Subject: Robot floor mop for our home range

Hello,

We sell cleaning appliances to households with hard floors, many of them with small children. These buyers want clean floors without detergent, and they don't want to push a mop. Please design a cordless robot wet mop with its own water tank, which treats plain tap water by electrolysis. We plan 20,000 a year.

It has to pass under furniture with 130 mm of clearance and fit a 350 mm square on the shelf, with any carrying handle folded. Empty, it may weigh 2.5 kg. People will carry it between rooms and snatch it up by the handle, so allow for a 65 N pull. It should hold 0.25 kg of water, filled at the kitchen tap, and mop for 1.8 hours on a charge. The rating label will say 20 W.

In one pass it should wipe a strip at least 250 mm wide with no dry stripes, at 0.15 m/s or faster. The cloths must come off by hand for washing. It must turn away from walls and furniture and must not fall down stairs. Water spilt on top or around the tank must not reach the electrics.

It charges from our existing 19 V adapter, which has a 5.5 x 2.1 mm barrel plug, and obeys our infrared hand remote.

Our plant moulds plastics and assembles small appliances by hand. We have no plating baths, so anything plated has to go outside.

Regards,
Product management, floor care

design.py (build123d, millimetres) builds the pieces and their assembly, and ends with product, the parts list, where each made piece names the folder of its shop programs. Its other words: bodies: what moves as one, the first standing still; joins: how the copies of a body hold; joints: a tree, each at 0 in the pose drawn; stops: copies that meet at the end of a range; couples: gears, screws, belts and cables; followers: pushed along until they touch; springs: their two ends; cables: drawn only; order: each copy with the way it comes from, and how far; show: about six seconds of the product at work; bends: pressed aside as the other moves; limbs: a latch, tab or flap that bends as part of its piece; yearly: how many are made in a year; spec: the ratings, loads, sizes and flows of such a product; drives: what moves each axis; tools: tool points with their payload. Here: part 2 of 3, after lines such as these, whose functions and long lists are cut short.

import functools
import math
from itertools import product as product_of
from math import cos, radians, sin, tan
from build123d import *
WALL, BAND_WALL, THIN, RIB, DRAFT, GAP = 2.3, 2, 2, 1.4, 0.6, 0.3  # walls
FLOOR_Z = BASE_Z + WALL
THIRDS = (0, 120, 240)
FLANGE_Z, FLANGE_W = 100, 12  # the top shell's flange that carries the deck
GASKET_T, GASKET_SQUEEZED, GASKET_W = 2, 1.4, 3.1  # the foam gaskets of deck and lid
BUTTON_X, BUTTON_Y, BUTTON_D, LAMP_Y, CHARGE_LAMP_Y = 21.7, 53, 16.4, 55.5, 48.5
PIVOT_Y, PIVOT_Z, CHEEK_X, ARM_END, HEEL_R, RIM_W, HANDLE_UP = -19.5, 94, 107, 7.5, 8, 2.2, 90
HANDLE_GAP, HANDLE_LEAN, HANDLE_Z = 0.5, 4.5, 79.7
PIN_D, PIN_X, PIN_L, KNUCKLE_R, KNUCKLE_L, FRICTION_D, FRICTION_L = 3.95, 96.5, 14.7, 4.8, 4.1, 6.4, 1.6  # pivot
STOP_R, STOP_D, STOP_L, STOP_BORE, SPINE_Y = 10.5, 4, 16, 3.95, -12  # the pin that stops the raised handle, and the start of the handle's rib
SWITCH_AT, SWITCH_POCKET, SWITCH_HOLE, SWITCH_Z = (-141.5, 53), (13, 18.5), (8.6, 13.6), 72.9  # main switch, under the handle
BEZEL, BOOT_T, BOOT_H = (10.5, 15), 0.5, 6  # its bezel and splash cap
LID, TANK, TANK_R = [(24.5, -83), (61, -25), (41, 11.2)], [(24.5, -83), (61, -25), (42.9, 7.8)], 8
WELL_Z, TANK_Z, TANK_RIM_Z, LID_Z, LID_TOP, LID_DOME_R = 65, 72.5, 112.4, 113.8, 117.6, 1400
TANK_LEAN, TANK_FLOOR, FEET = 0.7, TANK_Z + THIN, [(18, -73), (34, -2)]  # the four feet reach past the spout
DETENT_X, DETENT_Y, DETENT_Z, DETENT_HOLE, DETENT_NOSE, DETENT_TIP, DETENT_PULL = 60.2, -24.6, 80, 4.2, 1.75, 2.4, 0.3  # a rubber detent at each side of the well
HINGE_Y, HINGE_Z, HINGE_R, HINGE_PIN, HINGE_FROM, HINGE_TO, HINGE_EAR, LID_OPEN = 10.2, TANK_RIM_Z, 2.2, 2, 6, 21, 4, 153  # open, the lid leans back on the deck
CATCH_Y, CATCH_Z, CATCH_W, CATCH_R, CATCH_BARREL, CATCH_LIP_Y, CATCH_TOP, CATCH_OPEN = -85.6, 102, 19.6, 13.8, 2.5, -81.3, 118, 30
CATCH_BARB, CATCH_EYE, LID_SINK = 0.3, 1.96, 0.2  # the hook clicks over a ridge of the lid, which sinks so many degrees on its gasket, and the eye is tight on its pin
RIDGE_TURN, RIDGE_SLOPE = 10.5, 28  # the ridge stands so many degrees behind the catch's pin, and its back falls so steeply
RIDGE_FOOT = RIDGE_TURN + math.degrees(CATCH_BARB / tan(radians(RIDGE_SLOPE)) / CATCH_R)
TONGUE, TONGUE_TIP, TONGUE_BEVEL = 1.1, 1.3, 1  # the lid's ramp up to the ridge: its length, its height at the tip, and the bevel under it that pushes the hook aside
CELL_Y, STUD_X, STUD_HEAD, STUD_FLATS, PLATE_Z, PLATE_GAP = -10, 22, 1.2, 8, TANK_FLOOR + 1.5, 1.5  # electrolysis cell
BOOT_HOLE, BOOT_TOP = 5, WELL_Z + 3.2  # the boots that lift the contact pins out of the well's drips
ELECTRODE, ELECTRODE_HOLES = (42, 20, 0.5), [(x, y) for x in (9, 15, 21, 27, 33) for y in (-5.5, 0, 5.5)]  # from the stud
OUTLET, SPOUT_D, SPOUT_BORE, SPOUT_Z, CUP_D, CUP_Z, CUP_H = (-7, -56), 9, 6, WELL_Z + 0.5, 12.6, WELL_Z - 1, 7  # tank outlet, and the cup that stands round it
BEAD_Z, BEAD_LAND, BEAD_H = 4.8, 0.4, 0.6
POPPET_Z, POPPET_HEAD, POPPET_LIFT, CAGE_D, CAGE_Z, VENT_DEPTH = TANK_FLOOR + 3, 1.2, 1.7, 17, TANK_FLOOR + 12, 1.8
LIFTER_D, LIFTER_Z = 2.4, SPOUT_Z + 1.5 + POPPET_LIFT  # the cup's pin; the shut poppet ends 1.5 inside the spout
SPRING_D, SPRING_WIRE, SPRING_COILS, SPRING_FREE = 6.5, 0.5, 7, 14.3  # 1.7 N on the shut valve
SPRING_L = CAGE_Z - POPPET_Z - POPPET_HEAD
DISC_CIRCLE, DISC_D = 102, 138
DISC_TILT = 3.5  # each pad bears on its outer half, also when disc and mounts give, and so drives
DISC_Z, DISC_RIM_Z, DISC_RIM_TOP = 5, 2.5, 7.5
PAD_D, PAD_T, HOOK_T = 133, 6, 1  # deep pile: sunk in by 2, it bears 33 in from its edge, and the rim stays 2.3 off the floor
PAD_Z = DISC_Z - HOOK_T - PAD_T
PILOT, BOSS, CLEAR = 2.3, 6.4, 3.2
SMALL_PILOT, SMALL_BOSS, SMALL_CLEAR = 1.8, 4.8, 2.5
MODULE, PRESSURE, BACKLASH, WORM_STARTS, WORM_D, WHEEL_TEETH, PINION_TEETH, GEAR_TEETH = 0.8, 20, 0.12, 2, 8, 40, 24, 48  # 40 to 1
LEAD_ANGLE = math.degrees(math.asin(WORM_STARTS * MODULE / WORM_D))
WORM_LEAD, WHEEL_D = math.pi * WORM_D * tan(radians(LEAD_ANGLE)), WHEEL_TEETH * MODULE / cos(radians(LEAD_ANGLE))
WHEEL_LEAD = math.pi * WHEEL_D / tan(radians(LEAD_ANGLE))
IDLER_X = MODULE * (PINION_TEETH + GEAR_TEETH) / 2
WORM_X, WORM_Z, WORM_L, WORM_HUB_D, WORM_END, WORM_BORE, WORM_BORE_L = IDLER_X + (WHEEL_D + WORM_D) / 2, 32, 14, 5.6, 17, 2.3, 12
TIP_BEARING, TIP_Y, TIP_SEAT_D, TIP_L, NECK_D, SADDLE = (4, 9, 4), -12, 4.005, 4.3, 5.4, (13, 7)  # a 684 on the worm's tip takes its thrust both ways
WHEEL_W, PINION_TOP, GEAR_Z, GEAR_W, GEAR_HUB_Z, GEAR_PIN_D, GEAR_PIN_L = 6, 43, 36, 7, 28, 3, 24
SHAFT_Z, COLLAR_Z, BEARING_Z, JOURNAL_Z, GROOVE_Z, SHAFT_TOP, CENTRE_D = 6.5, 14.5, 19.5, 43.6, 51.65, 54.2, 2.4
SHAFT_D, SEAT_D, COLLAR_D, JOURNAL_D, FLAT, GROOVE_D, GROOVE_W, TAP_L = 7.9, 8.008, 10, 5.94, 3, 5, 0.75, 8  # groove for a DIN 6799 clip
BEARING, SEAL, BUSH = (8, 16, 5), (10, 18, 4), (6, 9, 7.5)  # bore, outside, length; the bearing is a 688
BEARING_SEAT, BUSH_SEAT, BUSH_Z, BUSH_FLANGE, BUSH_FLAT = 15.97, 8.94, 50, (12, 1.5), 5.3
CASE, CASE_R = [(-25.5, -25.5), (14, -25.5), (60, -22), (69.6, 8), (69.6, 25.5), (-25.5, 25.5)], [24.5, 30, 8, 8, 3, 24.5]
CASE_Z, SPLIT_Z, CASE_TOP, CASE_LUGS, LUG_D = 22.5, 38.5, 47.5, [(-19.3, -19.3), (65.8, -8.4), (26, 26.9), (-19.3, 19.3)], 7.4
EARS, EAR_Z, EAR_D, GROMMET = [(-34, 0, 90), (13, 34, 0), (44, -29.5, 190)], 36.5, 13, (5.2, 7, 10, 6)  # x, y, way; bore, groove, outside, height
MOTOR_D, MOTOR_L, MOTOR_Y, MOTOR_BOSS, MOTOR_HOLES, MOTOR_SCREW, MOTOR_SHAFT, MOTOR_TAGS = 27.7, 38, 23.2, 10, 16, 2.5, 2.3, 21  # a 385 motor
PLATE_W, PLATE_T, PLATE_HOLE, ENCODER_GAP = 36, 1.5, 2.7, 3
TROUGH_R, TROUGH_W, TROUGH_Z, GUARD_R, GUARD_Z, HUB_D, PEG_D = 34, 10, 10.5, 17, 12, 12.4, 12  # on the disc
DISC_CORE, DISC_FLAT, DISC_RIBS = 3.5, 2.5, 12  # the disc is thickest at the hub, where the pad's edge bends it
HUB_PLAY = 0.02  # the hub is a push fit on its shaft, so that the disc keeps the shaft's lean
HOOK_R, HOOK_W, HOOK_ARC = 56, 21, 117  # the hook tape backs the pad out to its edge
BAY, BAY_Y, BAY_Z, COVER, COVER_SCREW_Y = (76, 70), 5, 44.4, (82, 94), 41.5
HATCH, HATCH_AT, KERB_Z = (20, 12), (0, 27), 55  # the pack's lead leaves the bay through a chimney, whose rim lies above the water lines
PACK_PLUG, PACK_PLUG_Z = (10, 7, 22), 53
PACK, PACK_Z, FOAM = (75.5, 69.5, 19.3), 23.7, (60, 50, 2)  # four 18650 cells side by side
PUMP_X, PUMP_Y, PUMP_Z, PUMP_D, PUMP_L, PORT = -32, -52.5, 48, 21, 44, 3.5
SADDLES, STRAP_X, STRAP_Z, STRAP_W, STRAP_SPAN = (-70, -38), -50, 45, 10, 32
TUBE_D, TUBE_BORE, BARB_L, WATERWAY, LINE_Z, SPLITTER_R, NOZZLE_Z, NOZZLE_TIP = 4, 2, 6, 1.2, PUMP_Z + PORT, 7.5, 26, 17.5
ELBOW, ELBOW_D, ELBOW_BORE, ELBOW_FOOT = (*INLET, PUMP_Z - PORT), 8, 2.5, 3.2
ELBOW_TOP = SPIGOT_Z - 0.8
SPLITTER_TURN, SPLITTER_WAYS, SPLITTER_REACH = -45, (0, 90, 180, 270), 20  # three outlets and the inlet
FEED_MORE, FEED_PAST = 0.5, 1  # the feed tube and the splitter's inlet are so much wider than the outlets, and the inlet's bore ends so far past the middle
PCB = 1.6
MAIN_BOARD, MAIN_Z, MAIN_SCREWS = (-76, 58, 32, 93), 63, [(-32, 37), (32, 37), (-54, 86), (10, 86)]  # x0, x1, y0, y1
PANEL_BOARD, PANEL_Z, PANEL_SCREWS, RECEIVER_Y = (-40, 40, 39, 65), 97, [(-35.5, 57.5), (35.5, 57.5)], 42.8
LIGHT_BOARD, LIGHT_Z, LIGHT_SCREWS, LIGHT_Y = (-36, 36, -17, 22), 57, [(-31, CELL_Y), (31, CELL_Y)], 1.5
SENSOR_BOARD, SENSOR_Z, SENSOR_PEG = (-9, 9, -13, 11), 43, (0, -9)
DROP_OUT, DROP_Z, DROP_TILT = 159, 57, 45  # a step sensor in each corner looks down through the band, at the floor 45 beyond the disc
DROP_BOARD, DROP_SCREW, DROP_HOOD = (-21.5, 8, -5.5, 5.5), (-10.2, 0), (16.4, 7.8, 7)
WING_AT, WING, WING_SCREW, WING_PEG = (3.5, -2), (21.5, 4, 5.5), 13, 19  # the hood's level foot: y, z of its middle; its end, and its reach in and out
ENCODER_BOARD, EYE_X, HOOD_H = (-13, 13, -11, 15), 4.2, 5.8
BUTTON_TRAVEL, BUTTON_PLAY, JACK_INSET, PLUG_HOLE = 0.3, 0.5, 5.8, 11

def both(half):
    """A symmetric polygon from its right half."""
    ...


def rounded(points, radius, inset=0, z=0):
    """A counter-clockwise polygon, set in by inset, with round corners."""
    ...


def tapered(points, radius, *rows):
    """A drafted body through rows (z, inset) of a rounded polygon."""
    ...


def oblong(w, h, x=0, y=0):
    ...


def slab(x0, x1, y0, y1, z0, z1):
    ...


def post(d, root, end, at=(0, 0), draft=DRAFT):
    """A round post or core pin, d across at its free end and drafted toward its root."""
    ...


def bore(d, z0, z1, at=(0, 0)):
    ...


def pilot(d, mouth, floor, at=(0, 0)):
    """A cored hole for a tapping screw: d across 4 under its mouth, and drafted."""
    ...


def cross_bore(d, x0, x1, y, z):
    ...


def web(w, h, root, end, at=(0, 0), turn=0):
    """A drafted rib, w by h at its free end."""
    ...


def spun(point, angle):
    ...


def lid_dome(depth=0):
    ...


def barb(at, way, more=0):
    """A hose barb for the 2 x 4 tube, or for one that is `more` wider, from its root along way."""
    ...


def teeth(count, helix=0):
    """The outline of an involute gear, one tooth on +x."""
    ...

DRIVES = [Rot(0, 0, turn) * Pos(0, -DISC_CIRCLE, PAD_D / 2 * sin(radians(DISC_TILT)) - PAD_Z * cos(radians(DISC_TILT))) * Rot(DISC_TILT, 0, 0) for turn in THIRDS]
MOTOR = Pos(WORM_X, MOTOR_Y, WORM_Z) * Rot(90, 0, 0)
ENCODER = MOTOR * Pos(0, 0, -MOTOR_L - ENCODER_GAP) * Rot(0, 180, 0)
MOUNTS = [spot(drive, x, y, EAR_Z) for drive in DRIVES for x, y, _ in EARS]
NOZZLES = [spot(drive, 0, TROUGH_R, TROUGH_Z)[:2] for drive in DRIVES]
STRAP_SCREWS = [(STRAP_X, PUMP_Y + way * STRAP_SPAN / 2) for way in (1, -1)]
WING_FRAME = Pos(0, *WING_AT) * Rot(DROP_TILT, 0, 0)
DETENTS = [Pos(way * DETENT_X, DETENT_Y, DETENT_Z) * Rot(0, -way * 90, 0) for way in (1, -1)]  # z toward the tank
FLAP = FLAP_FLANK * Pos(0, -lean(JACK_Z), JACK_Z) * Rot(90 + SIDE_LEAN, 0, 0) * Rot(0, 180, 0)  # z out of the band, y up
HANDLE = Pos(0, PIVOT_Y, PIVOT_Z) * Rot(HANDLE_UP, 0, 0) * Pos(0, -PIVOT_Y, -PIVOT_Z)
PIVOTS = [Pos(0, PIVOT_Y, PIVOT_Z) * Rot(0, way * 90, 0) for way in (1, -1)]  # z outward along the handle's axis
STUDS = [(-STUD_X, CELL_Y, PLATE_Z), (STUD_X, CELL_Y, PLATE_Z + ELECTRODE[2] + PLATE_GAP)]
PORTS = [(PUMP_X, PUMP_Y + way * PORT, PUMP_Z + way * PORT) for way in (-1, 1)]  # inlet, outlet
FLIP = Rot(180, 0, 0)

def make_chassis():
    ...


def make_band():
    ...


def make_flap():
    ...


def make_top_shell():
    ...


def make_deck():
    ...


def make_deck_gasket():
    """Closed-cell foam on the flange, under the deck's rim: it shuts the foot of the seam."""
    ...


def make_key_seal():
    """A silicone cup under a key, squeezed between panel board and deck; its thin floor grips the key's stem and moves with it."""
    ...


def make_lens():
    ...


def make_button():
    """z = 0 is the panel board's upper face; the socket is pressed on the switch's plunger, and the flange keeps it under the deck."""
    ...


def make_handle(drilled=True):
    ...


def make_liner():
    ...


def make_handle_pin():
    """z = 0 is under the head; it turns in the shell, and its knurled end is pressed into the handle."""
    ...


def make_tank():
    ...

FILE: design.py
def make_detent():
    """A silicone plug that snaps into the well's wall and seals its hole; z = 0 is under its flange."""
    stem, tip, wall = DETENT_HOLE / 2 + 0.1, DETENT_TIP / 2, 2.8
    with BuildPart() as detent:
        with BuildSketch(Plane.XZ):
            Polygon((0, -wall - 1.8), (stem - 0.6, -wall - 1.8), (stem + 0.5, -wall - 0.4), (stem + 0.5, -wall), (stem, -wall), (stem, 0), (stem + 1, 0), (stem + 1, 0.6), (tip + DETENT_NOSE - 0.6, 0.6), (tip, DETENT_NOSE), (0, DETENT_NOSE), align=None)
        revolve(axis=Axis.Z)
    return detent.part


def about_catch(r, turn):
    """A point (y, z) from the catch's pin, so many degrees behind the upright."""
    return r * sin(radians(turn)), r * cos(radians(turn))


def make_lid():
    ear, front = HINGE_TO + GAP, LID[0][1]
    with BuildPart() as lid:
        add(tapered(both(LID), TANK_R, (LID_Z, 0), (LID_TOP + 1, 0.15)))
        add(lid_dome(), mode=Mode.INTERSECT)
        fillet(lid.faces().filter_by(GeomType.SPHERE).edges(), 1)
        add(tapered(both(TANK), TANK_R, (LID_Z - 3, GASKET_W + 0.05), (LID_Z + 1, GASKET_W)))  # the rib that carries the gasket
        add(tapered(both(TANK), TANK_R, (LID_Z - 4, GASKET_W + RIB), (LID_TOP, GASKET_W + RIB + 0.1)) & lid_dome(THIN), mode=Mode.SUBTRACT)
        for way in (1, -1):
            add(web(HINGE_TO - HINGE_FROM + 2 * GAP, 6, LID_TOP, LID_Z - 0.5, (way * (HINGE_FROM + HINGE_TO) / 2, HINGE_Y - HINGE_R + 2.85)), mode=Mode.SUBTRACT)
            add(cross_bore(2 * HINGE_R, way * (ear + 0.1), way * (ear + HINGE_EAR), HINGE_Y, HINGE_Z))
        add(lid_pins(), mode=Mode.SUBTRACT)
        add(web(CATCH_W + 2 * GAP, 6, LID_TOP + 1, LID_Z + 0.5, (0, CATCH_LIP_Y - 2.6)) - cross_bore(2 * CATCH_R, -CATCH_W, CATCH_W, CATCH_Y, CATCH_Z), mode=Mode.SUBTRACT)
        with BuildSketch(Plane.YZ):  # a finger presses the lid shut, and this tongue leads the hook in and over the ridge
            foot, crest = ((CATCH_Y + y, CATCH_Z + z) for y, z in (about_catch(CATCH_R, RIDGE_FOOT), about_catch(CATCH_R + CATCH_BARB, RIDGE_TURN)))
            Polygon((foot[0] + 0.5, LID_Z), (foot[0] + 0.5, foot[1] - 0.4), foot, crest, (front - TONGUE, LID_Z + TONGUE_TIP), (front - TONGUE, LID_Z + TONGUE_BEVEL), (front - TONGUE + TONGUE_BEVEL, LID_Z), align=None)
        extrude(amount=CATCH_W / 2 - 0.5, both=True)
    return lid.part


def lid_pins(reach=HINGE_TO + HINGE_EAR + 1):
    return [cross_bore(HINGE_PIN + 0.2, way * (HINGE_TO - 1), way * reach, HINGE_Y, HINGE_Z) for way in (1, -1)]


def make_gasket():
    with BuildPart() as gasket:
        extrude(Face(rounded(both(TANK), TANK_R), [rounded(both(TANK), TANK_R, GASKET_W + 0.1)]), amount=GASKET_T, dir=(0, 0, 1))
    return gasket.part


def make_catch():
    """Built round its pin. The lid sinks on its gasket as the hook clicks over the ridge. A lug stops it shut and the tail open; its back is a ramp, which the lid pushes aside."""
    top, reach, wall = CATCH_TOP - CATCH_Z, CATCH_LIP_Y - CATCH_Y, TANK[0][1] - CATCH_Y + 0.05
    hollow = CATCH_R + CATCH_BARB + 0.1
    root, tip = ((y, math.sqrt(r ** 2 - y ** 2)) for y, r in ((1.2, hollow), (reach - 0.5, CATCH_R)))
    barb_foot = about_catch(CATCH_R, RIDGE_FOOT)
    with BuildPart() as catch:
        with BuildSketch(Plane.YZ):
            with BuildLine():
                Polyline(tip, (reach, tip[1] + 0.15), (reach, tip[1] + 0.6), (reach + tip[1] + 0.6 - top, top), (0, top), (-0.8, top - 0.6), (-0.8, 11.2), (-3.4, 11), (-3.4, 9.7), (-0.8, 9.6), (-0.8, -4.5), (0.7, -4.5), (1.2, 0),
                         (1.2, 7.2), (wall, 7.6), (wall, 8.8), (1.2, 9.2), root, about_catch(hollow, RIDGE_TURN - 0.7), barb_foot)
                RadiusArc(barb_foot, tip, CATCH_R)
            make_face()
            Circle(CATCH_BARREL)
        extrude(amount=CATCH_W / 2, taper=DRAFT)
        add(Rot(0, 90, 0) * post(CATCH_EYE, CATCH_W, 0), mode=Mode.SUBTRACT)
        mirror(about=Plane.YZ)
    return catch.part


def make_electrode():
    """The stud's hole is the origin."""
    length, width, thick = ELECTRODE
    with BuildPart() as electrode:
        with BuildSketch():
            with Locations((length / 2 - 4, 0)):
                RectangleRounded(length, width, 2)
            Circle(CLEAR / 2, mode=Mode.SUBTRACT)
            with Locations(*ELECTRODE_HOLES):
                Circle(1.5, mode=Mode.SUBTRACT)
        extrude(amount=thick)
    return electrode.part


STUD_L = 9.5


def make_stud():
    """M3. Its flat hexagon head is the contact under the tank, and lies between two ribs."""
    with BuildPart() as stud:
        with BuildSketch(Plane.XZ):
            Polygon((0, 0), (1.5, 0), (1.5, STUD_L - 0.3), (1.2, STUD_L), (0, STUD_L), align=None)
        revolve(axis=Axis.Z)
        with BuildSketch():
            RegularPolygon(STUD_FLATS / 2, 6, major_radius=False)
        extrude(amount=-STUD_HEAD)
    return stud.part


def make_poppet():
    """z = 0 is its foot, which the pin in the well's cup pushes up."""
    head = POPPET_Z - LIFTER_Z
    with BuildPart() as poppet:
        with BuildSketch(Plane.XZ):
            Polygon((0, head - 2.2), (2.05, head - 2.2), (2.05, head), (4.5, head), (4.5, head + POPPET_HEAD), (2, head + POPPET_HEAD), (1.6, head + 3), (0, head + 3), align=None)
        revolve(axis=Axis.Z)
        with BuildSketch():
            Rectangle(SPOUT_BORE - 0.5, 1.1)
            Rectangle(1.1, SPOUT_BORE - 0.5)
        extrude(amount=head - 1.7)
    return poppet.part


def make_strainer():
    """A slotted cage that seats the valve's spring; z = 0 is the tank's floor."""
    roof, r = CAGE_Z - TANK_FLOOR, CAGE_D / 2
    with BuildPart() as cage:
        with BuildSketch(Plane.XZ):
            Polygon((r - 2.7, 0), (r - 0.3, 0), (r, 0.4), (r, 2.4), (r - 1.5, 2.4), (r - 1.9, roof + 1.2), (0, roof + 1.2), (0, roof), (r - 3.1, roof), align=None)
        revolve(axis=Axis.Z)
        add(strainer_slots(), mode=Mode.SUBTRACT)
    return cage.part


def strainer_slots(low=-1):
    return [Rot(0, 0, turn) * web(2, 1, CAGE_Z - TANK_FLOOR + 2, low, (CAGE_D / 2 - 2.4, 0)) for turn in range(0, 360, 30)]


def make_spring():
    with BuildPart() as spring:
        add(bore(SPRING_D, 0, SPRING_L))
        Hole(SPRING_D / 2 - SPRING_WIRE)
    return spring.part


def make_outlet_seal():
    inner, outer = SPOUT_D / 2 - 0.2, CUP_D / 2 + 0.15
    with BuildPart() as seal:
        with BuildSketch(Plane.XZ):
            Polygon((inner + BEAD_H, 0), (outer - 0.4, 0), (outer, 0.6), (outer, CUP_H), (inner + 0.7, CUP_H), (inner, CUP_H - 1), (inner, CUP_H - 1 - BEAD_LAND), (inner + BEAD_H, BEAD_Z), align=None)
        revolve(axis=Axis.Z)
    return seal.part


def make_contact_seal():
    """Clear silicone between the light board and the well: its boots plug the floor and carry the contact pins up out of the wet, and a third plug is the lamp's window."""
    gap = WELL_Z - THIN - LIGHT_Z - PCB
    with BuildPart() as seal:
        with BuildSketch():
            with Locations((0, CELL_Y)):
                SlotCenterToCenter(2 * STUD_X, 8)
            with Locations((0, (CELL_Y + LIGHT_Y) / 2)):
                SlotCenterToCenter(LIGHT_Y - CELL_Y, 10, rotation=90)
        extrude(amount=gap - GAP)
        plug, high = BOOT_HOLE / 2 + 0.3, BOOT_TOP - WELL_Z + THIN
        add([Pos(x, y, gap) * turned((0, -1), (plug, -1), (plug, THIN + 0.2), (1.7, high), (0, high)) for x, y, _ in STUDS])
        add([bore(2.2, -1, gap + high + 1, (x, y)) for x, y, _ in STUDS], mode=Mode.SUBTRACT)
        add(Pos(0, LIGHT_Y, gap) * turned((0, -1), (3.55, -1), (3.55, THIN - 0.9), (2.8, THIN), (0, THIN)))
        add(post(6.4, -1, 2.6, (0, LIGHT_Y)), mode=Mode.SUBTRACT)
    return seal.part


def make_splitter():
    with BuildPart() as splitter:
        Cylinder(SPLITTER_R - 0.5, 1.2)
        add([Rot(0, 0, turn) * cross_bore(3.6, 0, SPLITTER_R, 0, 0) for turn in SPLITTER_WAYS])
        add([barb(spun((SPLITTER_R, 0, 0), turn), spun((1, 0, 0), turn), more) for turn, more in zip(SPLITTER_WAYS, (0, 0, 0, FEED_MORE))])
        add([post(4.6, 0, -2.2), post(4.6, 0, 2), bore(2.9, -2, -5.7)])
        add(splitter_ways(), mode=Mode.SUBTRACT)
    return splitter.part


def splitter_ways(reach=SPLITTER_R + BARB_L + 1):
    """The inlet is wide, so that its jet is slow and doesn't shoot past the side outlets."""
    outlet, inlet = post(WATERWAY - 0.2, reach, 0, draft=DRAFT / 2), post(WATERWAY - 0.2 + FEED_MORE, reach, -FEED_PAST, draft=DRAFT / 2)
    return [Rot(0, 0, turn) * Rot(0, 90, 0) * way for turn, way in zip(SPLITTER_WAYS, (outlet, outlet, outlet, inlet))]


def make_nozzle():
    """z = 0 is under its flange."""
    tip = NOZZLE_TIP - NOZZLE_Z
    with BuildPart() as nozzle:
        with BuildSketch(Plane.XZ):
            Polygon((0, tip), (1.7, tip), (1.95, -2.8), (1.95, 0), (3.5, 0), (3.5, 1.2), (0, 1.2), align=None)
        revolve(axis=Axis.Z)
        add(barb((0, 0, 1.2), (0, 0, 1)))
        add([bore(WATERWAY, 0, BARB_L + 2), post(1.5, tip - 1, 0.5)], mode=Mode.SUBTRACT)
    return nozzle.part


def tube(points, radius, more=0):
    """Silicone tube as it is laid, its ends stretched over their barbs; `more` widens it and the barb at its far end."""
    with BuildPart() as hose:
        with BuildLine() as way:
            FilletPolyline(*points, radius=radius)
        path = way.wire()
        with BuildSketch(Plane(path @ 0, z_dir=path % 0)):
            Circle((TUBE_D + more) / 2)
            Circle((TUBE_BORE + more) / 2, mode=Mode.SUBTRACT)
        sweep(path=path)
        for at, inward, wider in ((path @ 0, path % 0, 0), (path @ 1, -(path % 1), more)):
            add(Plane(at, z_dir=inward) * bore(TUBE_D + 0.6 + wider, 0, BARB_L))
            add(Plane(at, z_dir=inward) * bore(2.7 + wider, -1, BARB_L), mode=Mode.SUBTRACT)
    return hose.part


def make_inlet_elbow():
    """Silicone; the origin is its bend. A cradle of the chassis backs it up to its mouth, and the deck's barb enters it as the top is lowered."""
    top = ELBOW_TOP - ELBOW[2]
    with BuildPart() as elbow:
        with BuildSketch(Plane.XZ):
            Polygon((0, -7.5), (2.6, -7.5), (3.05, -6.5), (3.05, -ELBOW_FOOT), (ELBOW_D / 2, -ELBOW_FOOT), (ELBOW_D / 2, top), (0, top), align=None)
        revolve(axis=Axis.Z)
        add(cross_bore(5.4, 0, PUMP_X + GAP - ELBOW[0], 0, 0))
        add(elbow_ways(), mode=Mode.SUBTRACT)
    return elbow.part


def elbow_ways(reach=30):
    """The upright bore with its funnel, and the level one."""
    funnel, r = ELBOW_TOP - 2 - ELBOW[2], ELBOW_BORE / 2
    return [turned((0, -r - 0.2), (r - 0.1, -r - 0.2), (r + 0.05, funnel), (r + 2.1, funnel + 2.2), (r + 2.1, reach), (0, reach)), Rot(0, -90, 0) * post(ELBOW_BORE - 0.4, reach, 0)]


def make_feed_tube():
    x, y, z = PORTS[1]
    return tube([(x + 0.1, y, z), (-14, y, z), (-14, -14, z), spun((SPLITTER_R + 0.1, 0, z), SPLITTER_TURN + SPLITTER_WAYS[3])], 10, FEED_MORE)


def make_nozzle_tube(k):
    outlet = [spun((r, 0, LINE_Z), SPLITTER_TURN + SPLITTER_WAYS[k]) for r in (SPLITTER_R + 0.1, SPLITTER_REACH + 2 * (k == 0))]
    return tube([*outlet, (*NOZZLES[k], LINE_Z), (*NOZZLES[k], NOZZLE_Z + 1.3)], 12)


def make_pump():
    """Ports along +x from the origin."""
    with BuildPart() as pump:
        add([cross_bore(PUMP_D, -PUMP_L, 0, 0, 0), cross_bore(6, -PUMP_L - 1.5, -PUMP_L, 0, 0)])
        add([slab(-PUMP_L - 3, -PUMP_L, way * 7 - 0.2, way * 7 + 0.2, -1, 1) for way in (1, -1)])
        add([barb((0, way * PORT, way * PORT), (1, 0, 0)) for way in (1, -1)])
        add([cross_bore(16, -7, -2, 0, 0), *[cross_bore(WATERWAY + 0.4, -3, BARB_L + 1, way * PORT, way * PORT) for way in (1, -1)]], mode=Mode.SUBTRACT)
    return pump.part


def make_strap():
    """Rubber; the pump's axis is x."""
    r, foot = PUMP_D / 2 - 0.25, STRAP_Z - PUMP_Z
    with BuildPart() as strap:
        with BuildSketch(Plane.YZ):
            with BuildLine():
                ThreePointArc((r, 0), (0, r), (-r, 0))
                ThreePointArc((r + THIN, 0), (0, r + THIN), (-r - THIN, 0))
                for way in (1, -1):
                    Polyline(*[(way * y, z) for y, z in [(r, 0), (r + 0.1, foot), (STRAP_SPAN / 2 + 4, foot), (STRAP_SPAN / 2 + 4, foot + THIN), (r + THIN + 0.05, foot + THIN), (r + THIN, 0)]])
            make_face()
        extrude(amount=STRAP_W / 2, both=True)
        add([bore(CLEAR, foot - 1, 0, (0, way * STRAP_SPAN / 2)) for way in (1, -1)], mode=Mode.SUBTRACT)
    return strap.part


# ---------------------------------------------------------------- disc drive, in its own frame


def case_body(inset, floor, rim):
    """Half a gearbox, drafted from the split to its floor or roof."""
    rows = sorted((z, inset + abs(z - SPLIT_Z) * tan(radians(0.8)) * math.copysign(1, (z - SPLIT_Z) * (floor - SPLIT_Z))) for z in (floor, rim))
    return tapered(CASE, CASE_R, *rows)


def motor_window(floor, rim):
    return web(MOTOR_D + 1.2, 8, rim, floor, (WORM_X, MOTOR_Y + 3.95))


def plate_guides(floor):
    """The two posts that take the ends of the motor plate, and the slot for it."""
    posts = [web(4.4, 4, floor, SPLIT_Z, (WORM_X + way * (PLATE_W / 2 - 0.6), MOTOR_Y - 1.2)) for way in (1, -1)]
    inward = math.copysign(1, SPLIT_Z - floor)
    return posts, web(PLATE_W + 0.1, PLATE_T + 0.1, SPLIT_Z + inward, floor + inward * 0.5, (WORM_X, MOTOR_Y - PLATE_T / 2))


def tip_saddle(floor, face):
    """Half the seat of the worm's bearing, standing on the floor or roof; what is cut from it; and the pocket that cores it from the outer face."""
    at, way = (WORM_X, TIP_Y - TIP_BEARING[2] / 2), math.copysign(1, WORM_Z - floor)
    saddle = tapered(oblong(*SADDLE, *at), 1.5, *sorted([(floor - way, -0.2), (WORM_Z, 0)]))
    axis = Pos(*at, WORM_Z) * Rot(90, 0, 0)
    seat = [axis * Cylinder(TIP_BEARING[1] / 2 + 0.02, TIP_BEARING[2] + 0.06), axis * Cylinder(TIP_BEARING[1] / 2 - 0.7, SADDLE[1] + 2)]
    return saddle, [*seat, web(SADDLE[0] - 2 * THIN, SADDLE[1] - 2 * THIN + 0.4, face - way, WORM_Z - way * (TIP_BEARING[1] / 2 + THIN), at)]


def make_gearbox(stock=0):
    """The bearing's seat is moulded with stock on it, and bored."""
    floor, seal_z, shoulder = CASE_Z + THIN, BEARING_Z - SEAL[2], BEARING_Z + BEARING[2]
    posts, slot = plate_guides(floor - 0.5)
    saddle, seat = tip_saddle(floor, CASE_Z)
    with BuildPart() as case:
        add(case_body(0, CASE_Z, SPLIT_Z))
        add([post(LUG_D - 0.3, SPLIT_Z, CASE_Z, at) for at in CASE_LUGS])
        for x, y, turn in EARS:  # the ears lie level in the robot, and so set the shaft's lean
            with BuildSketch(Plane(Pos(x, y, EAR_Z) * Rot(-DISC_TILT, 0, 0) * Rot(0, 0, turn))):
                Circle(EAR_D / 2)
                Rectangle(EAR_D, 11.5, align=(Align.CENTER, Align.MAX))
                Circle(GROMMET[1] / 2, mode=Mode.SUBTRACT)
                Rectangle(GROMMET[1] - 1.2, EAR_D, align=(Align.CENTER, Align.MIN), mode=Mode.SUBTRACT)
            extrude(amount=THIN / 2, both=True)
        add(case_body(THIN, floor, SPLIT_Z + 1), mode=Mode.SUBTRACT)
        add([post(SEAL[1] + 3.6, floor - 1, seal_z), post(BEARING[1] + 4, floor - 1, shoulder + 1.8), post(7, floor - 1, WORM_Z - WHEEL_W / 2 - 0.3, (IDLER_X, 0)), saddle, *posts])
        with BuildSketch(Plane.XZ):  # seats of the shaft seal and the bearing
            seal, ring = SEAL[1] / 2 - 0.03, BEARING_SEAT / 2 - stock
            Polygon((0, seal_z), (seal + 0.4, seal_z), (seal, seal_z + 0.5), (seal, BEARING_Z), (ring + stock + 0.3, BEARING_Z), (ring, BEARING_Z + 0.4 + stock * 4 / 3), (ring, shoulder), (6.7, shoulder), (6.7, shoulder + 2), (0, shoulder + 2), align=None)
        revolve(axis=Axis.Z, mode=Mode.SUBTRACT)
        add([slot, *seat, motor_window(CASE_Z - 1, SPLIT_Z + 1), bore(GEAR_PIN_D - 0.03, floor - 0.5, WORM_Z, (IDLER_X, 0))], mode=Mode.SUBTRACT)
        add([hole for at in CASE_LUGS for hole in (pilot(PILOT + 0.1, SPLIT_Z - 1.4, floor + 2, at), bore(5.25, SPLIT_Z - 1.4, SPLIT_Z + 1, at))], mode=Mode.SUBTRACT)
    return case.part


def make_gearbox_lid():
    roof = CASE_TOP - THIN
    posts, slot = plate_guides(roof + 0.5)
    cap, seat = tip_saddle(roof, CASE_TOP)
    with BuildPart() as lid:
        add(case_body(0, CASE_TOP, SPLIT_Z))
        add([post(LUG_D - 0.2, SPLIT_Z, CASE_TOP, at) for at in CASE_LUGS])
        add(case_body(THIN, roof, SPLIT_Z - 1), mode=Mode.SUBTRACT)
        add([post(5.1, SPLIT_Z + 0.5, SPLIT_Z - 1.2, at) for at in CASE_LUGS])  # spigots that locate it
        add(web(THIN, 5, roof + 1, BUSH_Z + 1.2, (BUSH_FLAT + 0.2 + THIN / 2, 0)))  # the lug that keeps the bush from turning
        add([post(BUSH[1] + 4, roof + 1, z) for z in (JOURNAL_Z + 0.8, BUSH_Z)] + [post(7, roof + 1, z, (IDLER_X, 0)) for z in (PINION_TOP + 0.3, BUSH_Z)] + [cap, *posts])
        add([slot, *seat, motor_window(CASE_TOP + 1, SPLIT_Z - 1), bore(BUSH_SEAT, roof - 3, BUSH_Z + 1), bore(GEAR_PIN_D + 0.02, roof - 3, BUSH_Z - 1.6, (IDLER_X, 0))], mode=Mode.SUBTRACT)
        add([bore(CLEAR, SPLIT_Z - 2, CASE_TOP + 1, at) for at in CASE_LUGS], mode=Mode.SUBTRACT)
        chamfer([e for e in lid.faces().filter_by(Plane.XY).edges().filter_by(GeomType.CIRCLE) if e.radius < BUSH[1] / 2 and e.arc_center.Z > BUSH_Z - 0.1 and abs(e.arc_center.X) < 1], 0.4)
    return lid.part


def make_motor_plate():
    """In the motor's frame."""
    with BuildPart() as plate:
        with BuildSketch():
            with Locations((0, (CASE_Z + CASE_TOP) / 2 - WORM_Z)):
                RectangleRounded(PLATE_W, CASE_TOP - CASE_Z - 2 * THIN, 1.5)
            Circle(MOTOR_BOSS / 2 + 0.05, mode=Mode.SUBTRACT)
            with GridLocations(MOTOR_HOLES, 0, 2, 1):
                Circle(PLATE_HOLE / 2, mode=Mode.SUBTRACT)
        extrude(amount=PLATE_T)
    return plate.part


def make_worm():
    """Right-handed, two starts; z = 0 is the middle of the thread."""
    tip, root, flank = WORM_D / 2 + MODULE, WORM_D / 2 - 1.25 * MODULE, tan(radians(PRESSURE))
    half = lambda r: WORM_LEAD / WORM_STARTS / 4 + BACKLASH / 2 + (r - WORM_D / 2) * flank
    with BuildPart(mode=Mode.PRIVATE) as turn:
        with BuildSketch(Plane.XZ):
            Polygon((root, -half(root)), (tip + 0.2, -half(tip + 0.2)), (tip + 0.2, half(tip + 0.2)), (root, half(root)), align=None)
        sweep(path=Edge.make_helix(WORM_LEAD, WORM_LEAD, WORM_D / 2), is_frenet=True)
    with BuildPart() as worm:
        with BuildSketch(Plane.XZ):
            hub, end, seat = WORM_HUB_D / 2, WORM_L / 2, TIP_SEAT_D / 2
            journal = [(0, TIP_Y - TIP_L), (seat - 0.3, TIP_Y - TIP_L), (seat, TIP_Y - TIP_L + 0.3), (seat, TIP_Y), (NECK_D / 2, TIP_Y), (NECK_D / 2, -end)]
            Polygon(*journal, (tip, -end), (tip, end), (hub, end), (hub, WORM_END - 0.3), (hub - 0.3, WORM_END), (WORM_BORE / 2 + 0.3, WORM_END), (WORM_BORE / 2, WORM_END - 0.3), (WORM_BORE / 2, WORM_END - WORM_BORE_L), (0, WORM_END - WORM_BORE_L - 0.7), align=None)
        revolve(axis=Axis.Z)
        for start, k in product_of(range(WORM_STARTS), range(-2, 2)):
            add(Pos(0, 0, k * WORM_LEAD) * Rot(0, 0, 360 * start / WORM_STARTS) * turn.solid(), mode=Mode.SUBTRACT)
    return worm.part


def make_idler(hobbed=True):
    """The worm wheel with the pinion on it."""
    low, twist = WORM_Z - WHEEL_W / 2, 360 * WHEEL_W / WHEEL_LEAD
    with BuildPart() as idler:
        if hobbed:
            add(Solid.extrude_linear_with_rotation(Pos(0, 0, low) * Rot(0, 0, -twist / 2) * teeth(WHEEL_TEETH, LEAD_ANGLE), (0, 0, low), (0, 0, WHEEL_W), twist))
        else:
            add(bore(WHEEL_D + 2 * MODULE, low, low + WHEEL_W))
        extrude(Pos(0, 0, low + WHEEL_W) * Rot(0, 0, 180 / PINION_TEETH) * teeth(PINION_TEETH), amount=PINION_TOP - low - WHEEL_W, dir=(0, 0, 1))
        with BuildSketch(Plane.XZ):  # cored from below to an even wall
            Polygon((3.2, low), (13.3, low), (13.2, low + 3.8), (7.1, low + 3.8), (6.9, PINION_TOP - 2), (3.35, PINION_TOP - 2), align=None)
        revolve(axis=Axis.Z, mode=Mode.SUBTRACT)
        add(bore(GEAR_PIN_D + 0.2, low - 1, PINION_TOP + 1), mode=Mode.SUBTRACT)
    return idler.part


def flatted(flat, play, low, high):
    """The hole for a flatted length of the shaft."""
    return post(SHAFT_D + 2 * play, low, high, draft=0) - slab(flat + play, SHAFT_D, -SHAFT_D, SHAFT_D, min(low, high) - 1, max(low, high) + 1)


def make_output_gear():
    top, rim = JOURNAL_Z + 0.2, MODULE * (GEAR_TEETH / 2 - 1.25) - 2.2
    with BuildPart() as gear:
        extrude(Pos(0, 0, GEAR_Z) * teeth(GEAR_TEETH), amount=GEAR_W, dir=(0, 0, 1))
        middle = GEAR_Z + GEAR_W / 2
        add([post(2 * rim, z, middle + way * 1.1) for z, way in ((GEAR_Z - 1, -1), (top, 1))], mode=Mode.SUBTRACT)
        add([post(12, middle, z) for z in (GEAR_HUB_Z, top)])
        add([flatted(FLAT, 0.06, GEAR_HUB_Z - 1, top + 1), Solid.make_cone(SHAFT_D / 2 + 0.5, SHAFT_D / 2 - 0.1, 0.6, Plane((0, 0, GEAR_HUB_Z))) - slab(FLAT + 0.3, 9, -9, 9, 0, top)], mode=Mode.SUBTRACT)
    return gear.part


SEAT_TOP = BEARING_Z + BEARING[2] + 0.5
SHAFT = [(SHAFT_D / 2 - 0.4, SHAFT_Z), (SHAFT_D / 2, SHAFT_Z + 0.4), (SHAFT_D / 2, COLLAR_Z), (COLLAR_D / 2, COLLAR_Z), (COLLAR_D / 2, BEARING_Z - 0.6), (COLLAR_D / 2 - 0.3, BEARING_Z), (SEAT_D / 2, BEARING_Z), (SEAT_D / 2, SEAT_TOP),
         (SHAFT_D / 2, SEAT_TOP + 0.4), (SHAFT_D / 2, JOURNAL_Z - 0.4), (SHAFT_D / 2 - 0.4, JOURNAL_Z), (JOURNAL_D / 2, JOURNAL_Z), (JOURNAL_D / 2, SHAFT_TOP - 0.4), (JOURNAL_D / 2 - 0.4, SHAFT_TOP)]

def make_shaft():
    with BuildPart() as shaft:
        with BuildSketch(Plane.XZ):
            Polygon((1.5, SHAFT_Z), *SHAFT, (CENTRE_D / 2, SHAFT_TOP), (0, SHAFT_TOP - CENTRE_D / 2), (0, SHAFT_Z + TAP_L + 3.25), (1.25, SHAFT_Z + TAP_L + 2.5), (1.25, SHAFT_Z + TAP_L), (1.5, SHAFT_Z + TAP_L), align=None)
            with Locations((GROOVE_D / 2, GROOVE_Z)):
                Rectangle(2, GROOVE_W, align=Align.MIN, mode=Mode.SUBTRACT)
        revolve(axis=Axis.Z)
        add([slab(flat, SHAFT_D, -SHAFT_D, SHAFT_D, z0, z1) for flat, z0, z1 in ((DISC_FLAT, SHAFT_Z - 1, COLLAR_Z), (FLAT, GEAR_HUB_Z, JOURNAL_Z + 0.1))], mode=Mode.SUBTRACT)
    return shaft.part


def make_bush():
    """Oil-filled bronze; z = 0 is under its flange, which lies captive between the lid and the shaft's clip and is keyed by a flat."""
    inner, outer, flange, low = BUSH[0] / 2, BUSH[1] / 2, BUSH_FLANGE[0] / 2, BUSH_FLANGE[1] - BUSH[2]
    with BuildPart() as bush:
        with BuildSketch(Plane.XZ):
            Polygon((inner, low), (outer, low), (outer, 0), (flange, 0), (flange, BUSH_FLANGE[1]), (inner, BUSH_FLANGE[1]), align=None)
        revolve(axis=Axis.Z)
        split(bisect_by=Plane.YZ.offset(BUSH_FLAT), keep=Keep.BOTTOM)
    return bush.part


def make_disc():
    r, top = DISC_D / 2, DISC_Z + THIN
    with BuildPart() as disc:
        with BuildSketch(Plane.XZ) as section:
            Polygon((0, SHAFT_Z - THIN), (3.4, SHAFT_Z - THIN), (3.5, 1.2), (PEG_D / 2 - 0.6, 1.2), (PEG_D / 2 - 0.05, 2), (PEG_D / 2, DISC_Z), (r - THIN - 0.1, DISC_Z), (r - THIN, DISC_RIM_Z), (r, DISC_RIM_Z), (r - 0.1, DISC_RIM_TOP),
                    (r - THIN, DISC_RIM_TOP), (r - THIN - 0.5, top), (TROUGH_R - TROUGH_W / 2, top), (GUARD_R, DISC_Z + DISC_CORE), (HUB_D / 2 + 0.1, DISC_Z + DISC_CORE), (HUB_D / 2, COLLAR_Z - 0.2), (0, COLLAR_Z - 0.2), align=None)
            fillet([v for v in section.vertices() if abs(v.X - r + 0.1) < 0.01], 0.9)
            for ring, z in ((GUARD_R + RIB / 2, GUARD_Z), (TROUGH_R - TROUGH_W / 2, TROUGH_Z), (TROUGH_R + TROUGH_W / 2, TROUGH_Z)):  # guard ring and trough
                Polygon((ring - RIB / 2, top - 1), (ring + RIB / 2, top - 1), (ring + RIB / 2 - 0.1, z), (ring - RIB / 2 + 0.1, z), align=None)
        revolve(axis=Axis.Z)
        inner = TROUGH_R - TROUGH_W / 2
        with PolarLocations(0, DISC_RIBS, 15):  # ribs
            add(web(inner - GUARD_R - RIB / 2, RIB - 0.3, top - 1, TROUGH_Z - 0.5, ((inner + GUARD_R + RIB / 2) / 2, 0)))
        add(flatted(DISC_FLAT, HUB_PLAY, COLLAR_Z, SHAFT_Z), mode=Mode.SUBTRACT)
        add(Solid.make_cone(SHAFT_D / 2 - 0.1, SHAFT_D / 2 + 0.6, 0.7, Plane((0, 0, COLLAR_Z - 0.8))), mode=Mode.SUBTRACT)
        Hole(CLEAR / 2)
        with PolarLocations(TROUGH_R, 6):  # the trough drains into the pad
            Hole(1.5)
    return disc.part


HOOK = [spun((r, 0), way * HOOK_ARC * (k / 16 - 0.5)) for r, way in ((HOOK_R + HOOK_W / 2, 1), (HOOK_R - HOOK_W / 2, -1)) for k in range(17)]


def make_hook_patch():
    with BuildPart() as patch:
        with BuildSketch():
            with BuildLine():
                ThreePointArc(HOOK[0], HOOK[8], HOOK[16])
                Line(HOOK[16], HOOK[17])
                ThreePointArc(HOOK[17], HOOK[25], HOOK[33])
                Line(HOOK[33], HOOK[0])
            make_face()
        extrude(amount=HOOK_T)
    return patch.part


def make_pad():
    with BuildPart() as pad:
        add(bore(PAD_D, 0, PAD_T))
        Hole(PEG_D / 2 - 0.3)
    return pad.part


# ---------------------------------------------------------------- battery bay, boards and hoods


def make_battery_cover():
    with BuildPart() as cover:
        add(tapered(oblong(*COVER), 5, (0, 0.05), (WALL, 0)))
        add([web(RIB - 0.4, BAY[1] - 12, 1, WALL + 1.2, (way * (FOAM[0] / 2 + 3), 0)) for way in (1, -1)])
        with Locations(*[Pos(0, way * COVER_SCREW_Y) * FLIP for way in (1, -1)]):
            CounterSinkHole(CLEAR / 2, 2.9, WALL + 0.5, 90)
    return cover.part


def make_foam():
    with BuildPart() as foam:
        with BuildSketch():
            RectangleRounded(FOAM[0], FOAM[1] - 16, 3)
        extrude(amount=FOAM[2])
    return foam.part


def board(extent, holes):
    """A bare board; holes are (x, y, diameter)."""
    x0, x1, y0, y1 = extent
    with BuildPart() as bare:
        with BuildSketch():
            with Locations(((x0 + x1) / 2, (y0 + y1) / 2)):
                RectangleRounded(x1 - x0, y1 - y0, BOARD_R)
            for x, y, d in holes:
                with Locations((x, y)):
                    Circle(d / 2, mode=Mode.SUBTRACT)
        extrude(amount=PCB)
    return bare.part


BOARD_R = 2


def make_main_board():
    return board(MAIN_BOARD, [(*at, CLEAR) for at in MAIN_SCREWS])


def make_panel_board():
    return board(PANEL_BOARD, [(*at, SMALL_CLEAR) for at in PANEL_SCREWS])


def make_light_board():
    return board(LIGHT_BOARD, [(*at, SMALL_CLEAR) for at in LIGHT_SCREWS] + [(x, y, 1.1) for x, y, _ in STUDS])


def make_sensor_board():
    return board(SENSOR_BOARD, [(0, 0, SMALL_CLEAR), (*SENSOR_PEG, 2)])


def make_drop_board():
    return board(DROP_BOARD, [(*DROP_SCREW, SMALL_CLEAR)])


def make_encoder_board():
    return board(ENCODER_BOARD, [(0, 0, 4)] + [(way * MOTOR_TAGS / 2, 0, 1.7) for way in (1, -1)])


def make_sensor_hood():
    """Two tunnels that part the lamp from its receiver; z = 0 is the board's upper face."""
    front, wide = SENSOR_BOARD[2], SENSOR_BOARD[1] - 0.8
    with BuildPart() as hood:
        add(tapered(oblong(2 * wide, 1.5 - front, 0, (front + 1.5) / 2), 1, (0, 0), (HOOD_H, 0.1)))
        add(post(SMALL_BOSS, 0, HOOD_H))
        add(hood_tunnels(), mode=Mode.SUBTRACT)
        Hole(SMALL_CLEAR / 2)
    return hood.part


def hood_tunnels(grow=0):
    front = SENSOR_BOARD[2]
    return [web(5.6 + 2 * grow, -front + 2 * grow, -1, HOOD_H - 1.2 + grow, (way * (EYE_X - 0.2), front / 2 - 2.2)) for way in (1, -1)]


def make_drop_hood():
    """Two tunnels, a boss for the board, and the wing that sets their slant; z = 0 is the board's underside."""
    wide, deep, long = DROP_HOOD
    end, inward, outward = WING
    with BuildPart() as hood:
        add(tapered(oblong(wide, deep), 2, (-long, 0.1), (0, 0)))
        add(post(SMALL_BOSS, 0, -long, DROP_SCREW))
        add(WING_FRAME * slab(wide / 2 - 1.3, end, -outward, inward, -THIN / 2, THIN / 2))
        add(slab(0, DROP_BOARD[1] + GAP, 0, deep, 0, THIN), mode=Mode.SUBTRACT)
        add([web(5.3, 4.9, -long - 1, 1, (way * (EYE_X - 0.3), 0)) for way in (1, -1)] + [pilot(SMALL_PILOT, 0, 1 - long, DROP_SCREW)], mode=Mode.SUBTRACT)
        for x, d in ((WING_SCREW, SMALL_CLEAR), (WING_PEG, SMALL_PILOT + 0.1)):  # slots along the tunnels, through which screw and peg pass upright
            add(web(d, (d + THIN) * cos(radians(DROP_TILT)) + 0.1, -long, 3, (x, WING_AT[0])), mode=Mode.SUBTRACT)
    return hood.part


# ---------------------------------------------------------------- bought parts


def turned(*profile):
    with BuildPart() as part:
        with BuildSketch(Plane.XZ):
            Polygon(*profile, align=None)
        revolve(axis=Axis.Z)
    return part.part


def screw(d, length, head, point):
    """A cross-recessed screw; head is its outline from the shank to the crown."""
    top = head[-1][1]
    with BuildPart() as part:
        with BuildSketch(Plane.XZ):
            Polygon((0, -length), (d / 2 - min(point, 0.4 * d), -length), (d / 2, point - length), *head, (0, top), align=None)
        revolve(axis=Axis.Z)
        with BuildSketch(Plane.XY.offset(top)):
            Rectangle(d, d / 4)
            Rectangle(d / 4, d)
        extrude(amount=-0.4 * d, mode=Mode.SUBTRACT)
    return part.part


def pan(d, length, across_head, high, point):
    return screw(d, length, [(d / 2, 0), (across_head / 2, 0), (across_head / 2, 0.55 * high), (0.33 * across_head, high)], point)


def make_tapping_screw(d, length):
    return pan(d, length, 1.9 * d, 0.83 * d, 0.8 * d)


def make_machine_screw(d, length):
    return pan(d, length, *{2.5: (5, 2.1, 0.3), 3: (5.6, 2.4, 0.36)}[d])


def make_flanged_screw():
    return screw(2.9, 9.5, [(1.45, 0), (4, 0), (4, 0.6), (2.75, 0.7), (2.7, 1.6), (1.8, 2.6)], 2.3)


def make_sunk_screw():
    return screw(2.9, 9.5, [(1.45, -1.45), (2.75, -0.15), (2.75, 0)], 2.3)


def nut(d, flats, high):
    with BuildPart() as part:
        with BuildSketch():
            RegularPolygon(flats / 2, 6, major_radius=False)
            Circle(d / 2, mode=Mode.SUBTRACT)
        extrude(amount=high)
    return part.part


def make_dowel(d, length):
    return turned((0, 0), (0.4 * d, 0), (d / 2, 0.1 * d), (d / 2, length - 0.1 * d), (0.4 * d, length), (0, length))


def make_stop_pin():
    """z = 0 is under its round head."""
    r = STOP_D / 2
    return turned((0, -2.3), (1.7, -2), (3, -1.1), (3.5, 0), (r, 0), (r, STOP_L - 0.6), (r - 0.2, STOP_L), (0, STOP_L))


def make_o_ring(inside, cord):
    with BuildPart() as ring:
        Torus((inside + cord) / 2, cord / 2)
    return ring.part


def make_clip():
    with BuildPart() as clip:
        with BuildSketch():
            Circle(5.5)
            Circle(GROOVE_D / 2, mode=Mode.SUBTRACT)
            Polygon((0, -2.05), (2, -2.05), (6, -3), (6, 3), (2, 2.05), (0, 2.05), align=None, mode=Mode.SUBTRACT)
        extrude(amount=0.7)
    return clip.part


def ring(inside, outside, high):
    return turned((inside / 2, 0), (outside / 2, 0), (outside / 2, high), (inside / 2, high))


def make_shaft_seal():
    inner, outer, high = SEAL[0] / 2, SEAL[1] / 2, SEAL[2]
    return turned((inner - 0.1, 1), (inner + 0.5, 0), (outer, 0), (outer, high), (outer - 1.3, high), (outer - 1.3, 1.2), (inner + 1.1, 1.2), (inner + 1.1, 2.8), (inner - 0.1, 2.2))


def make_grommet():
    inner, groove, outer, half = (size / 2 for size in GROMMET)
    return turned((inner, -half), (outer - 0.6, -half), (outer, 0.6 - half), (outer, -THIN / 2), (groove, -THIN / 2), (groove, THIN / 2), (outer, THIN / 2), (outer, half - 0.6), (outer - 0.6, half), (inner, half))


def make_motor():
    """The can; its shaft leaves along +z."""
    r, boss, hole = MOTOR_D / 2, MOTOR_BOSS / 2, MOTOR_SHAFT / 2 + 0.03
    with BuildPart() as can:
        with BuildSketch(Plane.XZ):
            Polygon((hole, 2.5), (boss - 0.4, 2.5), (boss, 2.1), (boss, 0), (r - 1, 0), (r, -1), (r, -MOTOR_L), (boss, -MOTOR_L), (boss, -MOTOR_L - 2), (hole, -MOTOR_L - 2), align=None)
        revolve(axis=Axis.Z)
        for way in (1, -1):
            add([bore(2.6, -MOTOR_L + 1, -MOTOR_L - ENCODER_GAP, (way * MOTOR_TAGS / 2, 0)), bore(1.5, -MOTOR_L, -MOTOR_L - ENCODER_GAP - 2.6, (way * MOTOR_TAGS / 2, 0))])
            add(bore(MOTOR_SCREW, -4, 1, (way * MOTOR_HOLES / 2, 0)), mode=Mode.SUBTRACT)
    return can.part


def make_motor_shaft():
    knurl = MOTOR_SHAFT / 2 + 0.02
    return turned((0, -MOTOR_L - 9.5), (MOTOR_SHAFT / 2, -MOTOR_L - 9.5), (MOTOR_SHAFT / 2, 6.5), (knurl, 6.6), (knurl, MOTOR_Y - 6.3), (knurl - 0.3, MOTOR_Y - 6), (0, MOTOR_Y - 6))


def make_battery():
    with BuildPart() as pack:
        with BuildSketch(Plane.XZ):
            with Locations((0, PACK[2] / 2)):
                SlotOverall(PACK[0], PACK[2])
        extrude(amount=PACK[1] / 2, both=True)
        fillet(pack.faces().filter_by(Plane.XZ).edges(), 2.5)
    return pack.part


def make_jack():
    """Barrel socket 5.5 x 2.1, with an M8 x 1 thread."""
    return turned((0, -13), (3.25, -13), (3.25, -8), (4, -8), (4, 0), (5, 0), (5, 2), (2.85, 2), (2.85, -7.5), (1, -7.5), (1, 0.5), (0, 0.5))


def make_rocker():
    """z = 0 is under its bezel."""
    w, h, grip = SWITCH_HOLE[0] - 0.2, SWITCH_HOLE[1] - 0.2, THIN + BOOT_T + 0.05
    with BuildPart() as switch:
        add([slab(-BEZEL[0] / 2, BEZEL[0] / 2, -BEZEL[1] / 2, BEZEL[1] / 2, 0, 1.5), slab(-w / 2, w / 2, -h / 2, h / 2, -11, 0)])
        with BuildSketch(Plane.YZ):
            Polygon((-5, 1), (5, 1), (5, 2.2), (0, 2.8), (-4.6, 4.8), align=None)
            for way in (1, -1):
                Polygon(*[(way * y, z) for y, z in [(h / 2 - 1, -grip), (h / 2 + 0.5, -grip), (h / 2 - 0.1, -7), (h / 2 - 1, -7)]][::-way], align=None)
        extrude(amount=3.2, both=True)
        add([slab(-1.8, 1.8, y - 0.25, y + 0.25, -15, -11) for y in (0, 4.8)])
    return switch.part


def make_switch_boot():
    """The rocker's splash cap. Its lip lies under the bezel and seals the hole; z = 0 is the pocket's floor."""
    with BuildPart() as boot:
        with BuildSketch():
            RectangleRounded(BEZEL[0] + 1.5, BEZEL[1] + 1.5, 1.4)
        extrude(amount=BOOT_H)
        fillet(boot.faces().sort_by(Axis.Z)[-1].edges(), 0.6)
        for (w, h), z0, z1 in ((BEZEL, BOOT_T, BOOT_H - 0.6), ([size - 0.2 for size in SWITCH_HOLE], -1, 1)):
            add(slab(-w / 2, w / 2, -h / 2, h / 2, z0, z1), mode=Mode.SUBTRACT)
    return boot.part


def make_pack_plug():
    """A mated pair of keyed wire-to-wire plugs, with its latch."""
    w, h, long = PACK_PLUG
    with BuildPart() as plug:
        add([slab(-w / 2, w / 2, -h / 2, h / 2 - 1.5, 0, long), slab(-2, 2, 0, h / 2, 0.3 * long, 0.8 * long)])
    return plug.part


def make_tact_switch():
    with BuildPart() as body:
        add(slab(-3, 3, -3, 3, 0, 3.5))
        add(bore(3.6, 1.7, 4), mode=Mode.SUBTRACT)
    return body.part


def make_plunger():
    return turned((0, 1.7 + BUTTON_TRAVEL), (1.72, 1.7 + BUTTON_TRAVEL), (1.72, 6.2), (1.5, 6.5), (0, 6.5))


def make_contact_pin():
    """Spring pin as it sits under the tank; z = 0 is the light board's upper face."""
    high = TANK_Z - STUD_HEAD - LIGHT_Z - PCB
    return turned((0, -2.4), (0.5, -2.4), (0.5, 0), (1.3, 0), (1.3, high - 2.4), (0.8, high - 2.4), (0.8, high - 0.4), (0.4, high), (0, high))


# ---------------------------------------------------------------- assembly

if __name__ == "__main__":
    chassis, band, flap, top_shell, deck, lens, button = make_chassis(), make_band(), make_flap(), make_top_shell(), make_deck(), make_lens(), make_button()
    handle, liner, handle_pin, stop_pin = make_handle(), make_liner(), make_handle_pin(), make_stop_pin()
    tank, lid, gasket, catch, electrode, stud = make_tank(), make_lid(), make_gasket(), make_catch(), make_electrode(), make_stud()
    poppet, strainer, spring, outlet_seal, contact_seal = make_poppet(), make_strainer(), make_spring(), make_outlet_seal(), make_contact_seal()
    splitter, nozzle, pump, strap = make_splitter(), make_nozzle(), make_pump(), make_strap()
    gearbox, gearbox_lid, motor_plate, worm, idler, output_gear = make_gearbox(), make_gearbox_lid(), make_motor_plate(), make_worm(), make_idler(), make_output_gear()
    shaft, bush, disc, hook_patch, pad = make_shaft(), make_bush(), make_disc(), make_hook_patch(), make_pad()
    motor, motor_shaft, magnet, encoder_board = make_motor(), make_motor_shaft(), ring(MOTOR_SHAFT + 0.04, 9, 3), make_encoder_board()
    inner_ring, outer_ring, shaft_seal, clip, grommet = ring(BEARING[0], 10.6, BEARING[2]), ring(11, *BEARING[1:]), make_shaft_seal(), make_clip(), make_grommet()
    sensor_board, sensor_hood, drop_board, drop_hood, foam = make_sensor_board(), make_sensor_hood(), make_drop_board(), make_drop_hood(), make_foam()
    tact_switch, plunger, contact_pin = make_tact_switch(), make_plunger(), make_contact_pin()
    friction_ring, stud_ring, valve_ring, stud_nut = make_o_ring(4, 1.5), make_o_ring(3, 1.5), make_o_ring(4, 1.5), nut(3, 5.5, 2.4)
    gear_pin, hinge_pin, catch_pin = make_dowel(GEAR_PIN_D, GEAR_PIN_L), make_dowel(HINGE_PIN, 12), make_dowel(HINGE_PIN, 24)
    shell_screw, gearbox_screw, mount_screw, sunk_screw = make_tapping_screw(2.9, 9.5), make_tapping_screw(2.9, 19), make_flanged_screw(), make_sunk_screw()
    small_screw, hood_screw, drop_screw = make_tapping_screw(2.2, 6.5), make_tapping_screw(2.2, 13), make_tapping_screw(2.2, 9.5)
    tip_inner_ring, tip_outer_ring = ring(TIP_BEARING[0], 5.6, TIP_BEARING[2]), ring(6, *TIP_BEARING[1:])
    key_seal, detent = make_key_seal(), make_detent()
    motor_screw, disc_screw = make_machine_screw(MOTOR_SCREW, 5), make_machine_screw(3, 8)
    keys = [Pos(way * BUTTON_X, BUTTON_Y, PANEL_Z + PCB) for way in (1, -1)]

    assembly = Compound(children=[
        Location() * chassis,  # Chassis-1
        Location() * band,  # Band-1
        FLAP * flap,  # Socket flap-1
        Location() * top_shell,  # Top shell-1
        Location() * deck,  # Deck-1
        Pos(0, 0, FLANGE_Z) * make_deck_gasket(),  # Deck gasket-1
        *[place * detent for place in DETENTS],  # Tank detent
        Location() * lens,  # Panel lens-1
        *[key * button for key in keys],  # Button
        *[key * key_seal for key in keys],  # Key seal
        HANDLE * handle,  # Handle-1
        HANDLE * liner,  # Handle liner-1
        *[pivot * Pos(0, 0, PIN_X) * handle_pin for pivot in PIVOTS],  # Handle pin
        *[pivot * Pos(0, STOP_R, PIN_X) * stop_pin for pivot in PIVOTS],  # Stop pin
        *[pivot * Pos(0, 0, CHEEK_X - HANDLE_GAP - FRICTION_L / 2) * friction_ring for pivot in PIVOTS],  # Friction ring
        Location() * tank,  # Tank-1
        Location() * lid,  # Tank lid-1
        Pos(0, 0, LID_Z - GASKET_T) * gasket,  # Lid gasket-1
        *[Pos(way * (HINGE_TO - 8), HINGE_Y, HINGE_Z) * Rot(0, way * 90, 0) * hinge_pin for way in (1, -1)],  # Hinge pin
        Pos(0, CATCH_Y, CATCH_Z) * catch,  # Catch-1
        Pos(-12, CATCH_Y, CATCH_Z) * Rot(0, 90, 0) * catch_pin,  # Catch pin-1
        *[Pos(*at) * Rot(0, 0, turn) * electrode for at, turn in zip(STUDS, (0, 180))],  # Electrode
        *[Pos(x, y, TANK_Z) * stud for x, y, _ in STUDS],  # Cell stud
        *[Pos(x, y, TANK_Z + 0.57) * stud_ring for x, y, _ in STUDS],  # Stud seal
        *[Pos(x, y, z + ELECTRODE[2]) * stud_nut for x, y, z in STUDS],  # Stud nut
        Pos(*OUTLET, LIFTER_Z) * poppet,  # Poppet-1
        Pos(*OUTLET, POPPET_Z - 0.75) * valve_ring,  # Valve seal-1
        Pos(*OUTLET, POPPET_Z + POPPET_HEAD) * spring,  # Valve spring-1
        Pos(*OUTLET, TANK_FLOOR) * strainer,  # Strainer-1
        Pos(*OUTLET, CUP_Z) * outlet_seal,  # Outlet seal-1
        Pos(*ELBOW) * make_inlet_elbow(),  # Inlet elbow-1
        Pos(PUMP_X, PUMP_Y, PUMP_Z) * pump,  # Pump-1
        Pos(STRAP_X, PUMP_Y, PUMP_Z) * strap,  # Pump strap-1
        Location() * make_feed_tube(),  # Feed tube-1
        Pos(0, 0, LINE_Z) * Rot(0, 0, SPLITTER_TURN) * splitter,  # Splitter-1
        Location() * make_nozzle_tube(0),  # Nose tube-1
        Location() * make_nozzle_tube(1),  # Right tube-1
        Location() * make_nozzle_tube(2),  # Left tube-1
        *[Pos(*at, NOZZLE_Z) * nozzle for at in NOZZLES],  # Nozzle
        *[drive * gearbox for drive in DRIVES],  # Gearbox
        *[drive * gearbox_lid for drive in DRIVES],  # Gearbox lid
        *[drive * Pos(*at, CASE_TOP) * gearbox_screw for drive in DRIVES for at in CASE_LUGS],  # Gearbox screw
        *[Pos(*at) * grommet for at in MOUNTS],  # Grommet
        *[Pos(x, y, z + GROMMET[3] / 2 - 0.3) * mount_screw for x, y, z in MOUNTS],  # Mount screw
        *[Pos(*at, STRAP_Z + THIN) * mount_screw for at in STRAP_SCREWS],  # Mount screw
        *[drive * MOTOR * motor for drive in DRIVES],  # Motor
        *[drive * MOTOR * motor_shaft for drive in DRIVES],  # Motor shaft
        *[drive * MOTOR * motor_plate for drive in DRIVES],  # Motor plate
        *[drive * MOTOR * Pos(way * MOTOR_HOLES / 2, 0, PLATE_T) * motor_screw for drive in DRIVES for way in (1, -1)],  # Motor screw
        *[drive * ENCODER * encoder_board for drive in DRIVES],  # Encoder board
        *[drive * ENCODER * Pos(0, 0, PCB + 1.8) * magnet for drive in DRIVES],  # Encoder magnet
        *[drive * Pos(WORM_X, 0, WORM_Z) * Rot(-90, 0, 0) * worm for drive in DRIVES],  # Worm
        *[drive * Pos(WORM_X, TIP_Y, WORM_Z) * Rot(90, 0, 0) * tip_inner_ring for drive in DRIVES],  # Worm bearing inner ring
        *[drive * Pos(WORM_X, TIP_Y, WORM_Z) * Rot(90, 0, 0) * tip_outer_ring for drive in DRIVES],  # Worm bearing outer ring
        *[drive * Pos(IDLER_X, 0) * idler for drive in DRIVES],  # Worm wheel
        *[drive * Pos(IDLER_X, 0, CASE_Z + THIN - 0.5) * gear_pin for drive in DRIVES],  # Gear pin
        *[drive * output_gear for drive in DRIVES],  # Output gear
        *[drive * shaft for drive in DRIVES],  # Output shaft
        *[drive * Pos(0, 0, BEARING_Z) * inner_ring for drive in DRIVES],  # Bearing inner ring
        *[drive * Pos(0, 0, BEARING_Z) * outer_ring for drive in DRIVES],  # Bearing outer ring
        *[drive * Pos(0, 0, BEARING_Z - SEAL[2]) * shaft_seal for drive in DRIVES],  # Shaft seal
        *[drive * Pos(0, 0, BUSH_Z) * bush for drive in DRIVES],  # Bush
        *[drive * Pos(0, 0, GROOVE_Z + 0.03) * clip for drive in DRIVES],  # Shaft clip
        *[drive * disc for drive in DRIVES],  # Disc
        *[drive * Pos(0, 0, SHAFT_Z - THIN) * FLIP * disc_screw for drive in DRIVES],  # Disc screw
        *[drive * Rot(0, 0, turn) * Pos(0, 0, PAD_Z + PAD_T) * hook_patch for drive in DRIVES for turn in THIRDS],  # Hook patch
        *[drive * Pos(0, 0, PAD_Z) * pad for drive in DRIVES],  # Pad
        Pos(0, BAY_Y, PACK_Z) * make_battery(),  # Battery-1
        Pos(*HATCH_AT, PACK_PLUG_Z) * make_pack_plug(),  # Battery plug-1
        *[Pos(0, BAY_Y - 3, z) * foam for z in (FLOOR_Z, BAY_Z - FOAM[2])],  # Battery foam
